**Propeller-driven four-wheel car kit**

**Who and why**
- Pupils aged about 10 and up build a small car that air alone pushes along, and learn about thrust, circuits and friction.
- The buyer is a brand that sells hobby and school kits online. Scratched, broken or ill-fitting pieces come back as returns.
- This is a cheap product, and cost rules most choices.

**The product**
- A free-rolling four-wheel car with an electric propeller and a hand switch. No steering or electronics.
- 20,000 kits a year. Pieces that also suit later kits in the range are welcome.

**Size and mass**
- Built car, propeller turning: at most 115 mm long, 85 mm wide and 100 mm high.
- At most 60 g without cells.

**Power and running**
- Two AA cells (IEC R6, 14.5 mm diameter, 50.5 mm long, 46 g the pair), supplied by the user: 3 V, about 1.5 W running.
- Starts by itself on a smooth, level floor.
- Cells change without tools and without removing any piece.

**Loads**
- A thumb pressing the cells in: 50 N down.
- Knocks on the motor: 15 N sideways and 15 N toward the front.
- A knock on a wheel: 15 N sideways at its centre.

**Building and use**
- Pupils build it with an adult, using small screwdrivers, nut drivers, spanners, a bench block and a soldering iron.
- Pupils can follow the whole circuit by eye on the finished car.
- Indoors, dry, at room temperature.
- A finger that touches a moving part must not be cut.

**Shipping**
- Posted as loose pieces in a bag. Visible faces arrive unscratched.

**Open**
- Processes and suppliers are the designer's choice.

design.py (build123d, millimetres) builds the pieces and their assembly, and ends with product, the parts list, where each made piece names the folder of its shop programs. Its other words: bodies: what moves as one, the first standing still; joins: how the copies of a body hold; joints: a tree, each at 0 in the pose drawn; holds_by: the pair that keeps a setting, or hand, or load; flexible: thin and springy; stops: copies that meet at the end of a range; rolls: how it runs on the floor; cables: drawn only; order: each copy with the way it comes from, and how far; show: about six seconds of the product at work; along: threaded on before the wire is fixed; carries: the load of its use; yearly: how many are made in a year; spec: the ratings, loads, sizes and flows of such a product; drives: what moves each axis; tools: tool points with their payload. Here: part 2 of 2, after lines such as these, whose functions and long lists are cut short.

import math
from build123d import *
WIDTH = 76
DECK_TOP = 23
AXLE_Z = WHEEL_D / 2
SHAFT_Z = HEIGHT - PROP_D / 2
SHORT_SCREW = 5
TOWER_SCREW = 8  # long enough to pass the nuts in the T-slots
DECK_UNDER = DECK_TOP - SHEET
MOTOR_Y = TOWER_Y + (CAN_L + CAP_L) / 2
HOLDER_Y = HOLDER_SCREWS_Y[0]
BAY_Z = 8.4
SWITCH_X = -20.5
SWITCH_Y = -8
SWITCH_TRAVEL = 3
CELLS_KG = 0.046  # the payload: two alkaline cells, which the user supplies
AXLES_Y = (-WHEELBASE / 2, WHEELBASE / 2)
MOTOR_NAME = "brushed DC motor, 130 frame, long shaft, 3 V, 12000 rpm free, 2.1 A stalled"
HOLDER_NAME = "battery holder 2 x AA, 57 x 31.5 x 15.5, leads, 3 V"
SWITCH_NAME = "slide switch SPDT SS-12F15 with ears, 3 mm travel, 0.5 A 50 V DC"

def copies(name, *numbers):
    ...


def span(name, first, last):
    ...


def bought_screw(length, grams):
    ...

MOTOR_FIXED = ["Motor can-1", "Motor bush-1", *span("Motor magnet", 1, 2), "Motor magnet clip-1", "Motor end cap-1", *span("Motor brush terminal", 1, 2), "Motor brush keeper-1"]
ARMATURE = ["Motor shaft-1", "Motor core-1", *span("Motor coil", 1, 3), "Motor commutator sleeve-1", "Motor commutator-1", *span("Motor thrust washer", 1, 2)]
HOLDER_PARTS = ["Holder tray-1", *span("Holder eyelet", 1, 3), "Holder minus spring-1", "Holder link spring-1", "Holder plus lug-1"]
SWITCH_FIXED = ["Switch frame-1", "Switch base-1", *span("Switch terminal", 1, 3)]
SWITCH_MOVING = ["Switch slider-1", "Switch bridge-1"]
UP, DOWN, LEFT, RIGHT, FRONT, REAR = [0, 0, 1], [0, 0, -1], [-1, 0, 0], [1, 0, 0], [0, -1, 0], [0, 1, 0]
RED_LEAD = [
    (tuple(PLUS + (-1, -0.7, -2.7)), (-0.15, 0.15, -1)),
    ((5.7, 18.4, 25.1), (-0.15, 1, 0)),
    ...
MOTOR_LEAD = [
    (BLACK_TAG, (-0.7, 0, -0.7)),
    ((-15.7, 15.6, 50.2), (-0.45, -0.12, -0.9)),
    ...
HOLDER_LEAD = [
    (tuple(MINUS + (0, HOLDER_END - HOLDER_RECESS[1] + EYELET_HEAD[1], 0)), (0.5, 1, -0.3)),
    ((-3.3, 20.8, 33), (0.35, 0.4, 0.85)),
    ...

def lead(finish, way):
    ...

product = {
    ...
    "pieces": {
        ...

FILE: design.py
        "Motor can": {"bought": MOTOR_NAME, "material": "steel", "finish": "zinc steel", "grams": 5.6},
        "Motor bush": {"bought": MOTOR_NAME, "material": "sintered bronze", "finish": "bronze", "grams": 0.2},
        "Motor magnet": {"bought": MOTOR_NAME, "material": "ferrite", "finish": "dark grey paint", "grams": 1.8},
        "Motor magnet clip": {"bought": MOTOR_NAME, "material": "spring steel", "finish": "steel", "grams": 0.07},
        "Motor end cap": {"bought": MOTOR_NAME, "material": "PA6", "finish": "#efe9dc plastic", "grams": 1},
        "Motor brush terminal": {"bought": MOTOR_NAME, "material": "phosphor bronze", "finish": "copper", "grams": 0.05},
        "Motor brush keeper": {"bought": MOTOR_NAME, "material": "phenolic laminate", "finish": "#b9803c plastic", "grams": 0.02},
        "Motor shaft": {"bought": MOTOR_NAME, "material": "steel", "finish": "steel", "grams": 0.95},
        "Motor core": {"bought": MOTOR_NAME, "material": "electrical steel", "finish": "steel", "grams": 2.6},
        "Motor coil": {"bought": MOTOR_NAME, "material": "copper", "finish": "copper", "grams": 0.4},
        "Motor commutator sleeve": {"bought": MOTOR_NAME, "material": "PA6", "finish": "white plastic", "grams": 0.08},
        "Motor commutator": {"bought": MOTOR_NAME, "material": "copper", "finish": "copper", "grams": 0.12},
        "Motor thrust washer": {"bought": MOTOR_NAME, "material": "PA6", "finish": "white plastic", "grams": 0.004},
        "Holder tray": {"bought": HOLDER_NAME, "material": "PP", "finish": "black plastic", "grams": 4.9},
        "Holder eyelet": {"bought": HOLDER_NAME, "material": "brass, nickel plated", "finish": "nickel", "grams": 0.1},
        "Holder minus spring": {"bought": HOLDER_NAME, "material": "spring steel, nickel plated", "finish": "nickel", "grams": 0.18, "flexible": True},
        "Holder link spring": {"bought": HOLDER_NAME, "material": "spring steel, nickel plated", "finish": "nickel", "grams": 0.19, "flexible": True},
        "Holder plus lug": {"bought": HOLDER_NAME, "material": "brass, nickel plated", "finish": "nickel", "grams": 0.03},
        "Switch frame": {"bought": SWITCH_NAME, "material": "steel", "finish": "blackened steel", "grams": 0.5},
        "Switch base": {"bought": SWITCH_NAME, "material": "phenolic laminate", "finish": "#c8703a plastic", "grams": 0.08},
        "Switch terminal": {"bought": SWITCH_NAME, "material": "brass, silver plated", "finish": "silver", "grams": 0.03},
        "Switch slider": {"bought": SWITCH_NAME, "material": "acetal (POM)", "finish": "black plastic", "grams": 0.15},
        "Switch bridge": {"bought": SWITCH_NAME, "material": "phosphor bronze", "finish": "bronze", "grams": 0.014, "flexible": True},
        "Solder bead": {"bought": "solder Sn99.3Cu0.7", "material": "tin", "finish": "silver", "grams": 0.015},
        "Screw": bought_screw(SHORT_SCREW, 0.17),
        "Tower screw": bought_screw(TOWER_SCREW, 0.23),
        "Nut": {"bought": "ISO4032 M2", "finish": "nickel"},
    },
    "bodies": {
        "chassis": ["Deck-1"],
        "front axle": ["Axle-1", *span("Wheel", 1, 2)],
        "rear axle": ["Axle-2", *span("Wheel", 3, 4)],
        "rotor": [*ARMATURE, "Propeller-1"],
        "slider": SWITCH_MOVING,
    },
    "joins": [
        *[[f"Wheel-{n}", f"Axle-{(n + 1) // 2}", "press"] for n in range(1, 5)],
        ["Propeller-1", "Motor shaft-1", "press"],
        ["Motor strap-1", "Motor can-1", "clamp"],
        *[[f"Solder bead-{n}", f"Motor brush terminal-{n}", "solder"] for n in (1, 2)],
        ["Solder bead-3", "Switch terminal-2", "solder"],
        ["Solder bead-4", "Switch terminal-3", "solder"],
    ],
    "joints": [
        {"name": "propeller", "type": "hinge", "on": "chassis", "moves": "rotor", "at": [0, MOTOR_Y, SHAFT_Z], "axis": [0, -1, 0]},
        {"name": "front axle", "type": "hinge", "on": "chassis", "moves": "front axle", "at": [0, AXLES_Y[0], AXLE_Z], "axis": RIGHT},
        {"name": "rear axle", "type": "hinge", "on": "chassis", "moves": "rear axle", "at": [0, AXLES_Y[1], AXLE_Z], "axis": RIGHT},
        {"name": "switch", "type": "slide", "on": "chassis", "moves": "slider", "at": [SWITCH_X, SWITCH_Y, DECK_UNDER], "axis": REAR, "range": [0, SWITCH_TRAVEL],
         "holds_by": ["Switch bridge-1", "Switch terminal-2"]},
    ],
    "stops": [{"joint": "switch", "at": at, "between": ["Switch slider-1", "Switch frame-1"]} for at in (0, SWITCH_TRAVEL)],
    # Direct drive, rated as the cells feed it through leads and switch. By calculation the propeller takes 0.6 mN m at 8800 rpm
    # and gives 0.085 N against 0.022 N of rolling drag, which starts car and cells at 0.65 m/s2.
    "drives": [{"joint": "propeller", "by": ["Motor can-1", "Motor shaft-1"], "rated": 0.0006, "peak": 0.0025, "speed": 8800 * 6, "brake": False}],
    "tools": [{"on": "Holder tray-1", "at": [0, HOLDER_Y, DECK_TOP + BAY_Z], "payload_kg": CELLS_KG}],
    "carries": [{"on": ["Holder tray-1"], "newtons": CELLS_KG * 9.81}],
    "rolls": {"along": [0, -1, 0], "wheels": [["front axle", "Wheel-1"], ["rear axle", "Wheel-3"]]},
    # One rail: 3 V from two AA cells in series in the holder (the user's; the kit has none), 0.5 A running, 1.6 A stalled (motor 1.43 ohm, the rest 0.45).
    # Holder plus (lug under eyelet 1) - red lead - motor - black lead - switch terminal 3 - bridge - terminal 2 - black lead - holder minus (eyelet 2).
    # The switch is the motor's only driver and its stop. Its 0.5 A is for breaking 50 V (25 W); here it breaks 5 W at most, at 3 V, which keeps no arc alight,
    # and 1.6 A leaves 0.08 W and 48 mV in its 30 milliohms, about half the drop that softens silver. Leads: 26 AWG in PVC, good for 2.2 A.
    # There is no board, fuse, brake, encoder or sensor: a blocked motor warms by 0.5 K a second until it is switched off.
    "cables": [lead("red plastic", RED_LEAD), lead("black plastic", MOTOR_LEAD), lead("black plastic", HOLDER_LEAD)],
    "order": [
        {"put": ["Deck-1"]},
        # the screws hang by their heads and pilot one piece at a time, which one hand holds while the other runs its nuts on
        {"put": span("Screw", 1, 10), "from": UP, "travel": 15},
        *[{"put": put, "from": DOWN, "travel": 15} for n in range(1, 5) for put in (copies("Axle bracket", n), span("Nut", 2 * n - 1, 2 * n))],
        {"put": SWITCH_FIXED + SWITCH_MOVING, "from": DOWN, "travel": 15},
        {"put": span("Nut", 9, 10), "from": DOWN, "travel": 15},  # an open spanner holds these, from the ends of the switch
        {"put": HOLDER_PARTS, "from": UP, "travel": 20},
        {"put": span("Screw", 11, 12), "from": UP, "travel": 25},
        {"put": span("Nut", 11, 12), "from": DOWN, "travel": 15},
        *[step for n, outside in ((1, LEFT), (2, RIGHT)) for step in (
            {"put": copies("Upright", n), "from": UP, "travel": 25},
            {"put": copies("Nut", 12 + n), "from": outside, "travel": 20},
            {"put": copies("Tower screw", n), "from": DOWN, "travel": 20},
            {"put": copies("Nut", 14 + n), "from": outside, "travel": 20},
        )],
        {"put": ["Platform-1"], "from": UP, "travel": 15},
        # the propeller is pressed on the loose motor, with the rear end of the shaft on an anvil
        {"group": "drive", "steps": [{"put": MOTOR_FIXED + ARMATURE}, {"put": ["Propeller-1"], "from": REAR, "travel": 15}]},
        {"put": ["@drive"], "from": UP, "travel": 45},
        {"put": ["Motor strap-1"], "from": UP, "travel": 20},
        {"put": span("Tower screw", 3, 4), "from": UP, "travel": 25},
        {"put": span("Axle", 1, 2), "from": RIGHT, "travel": 70},
        {"put": copies("Wheel", 1, 3), "from": LEFT, "travel": 15},
        {"put": copies("Wheel", 2, 4), "from": RIGHT, "travel": 15},
        {"put": span("Solder bead", 3, 4), "from": DOWN, "travel": 10},
        {"put": span("Solder bead", 1, 2), "from": UP, "travel": 10},
    ],
    "show": [
        {"move": {"switch": SWITCH_TRAVEL}, "seconds": 0.6},
        {"move": {"propeller": 720}, "seconds": 1},
        {"move": {"propeller": 4320, "roll": 200}, "seconds": 3, "steady": True},
        {"move": {"switch": 0, "propeller": 5040, "roll": 250}, "seconds": 1.4},
    ],
    "spec": {
        "size": [WIDTH, None, None],
        "grams": 48,
        "volts": 3,
        "watts": 1.5,
        "loads": [  # a thumb that presses the cells in, and knocks on the motor and on a wheel
            {"on": "Holder tray-1", "newtons": 50, "way": DOWN},
            {"on": "Motor can-1", "newtons": 15, "way": RIGHT},
            {"on": "Motor can-1", "newtons": 15, "way": FRONT},
            {"on": "Wheel-1", "newtons": 15, "way": RIGHT},
        ],
    },
}
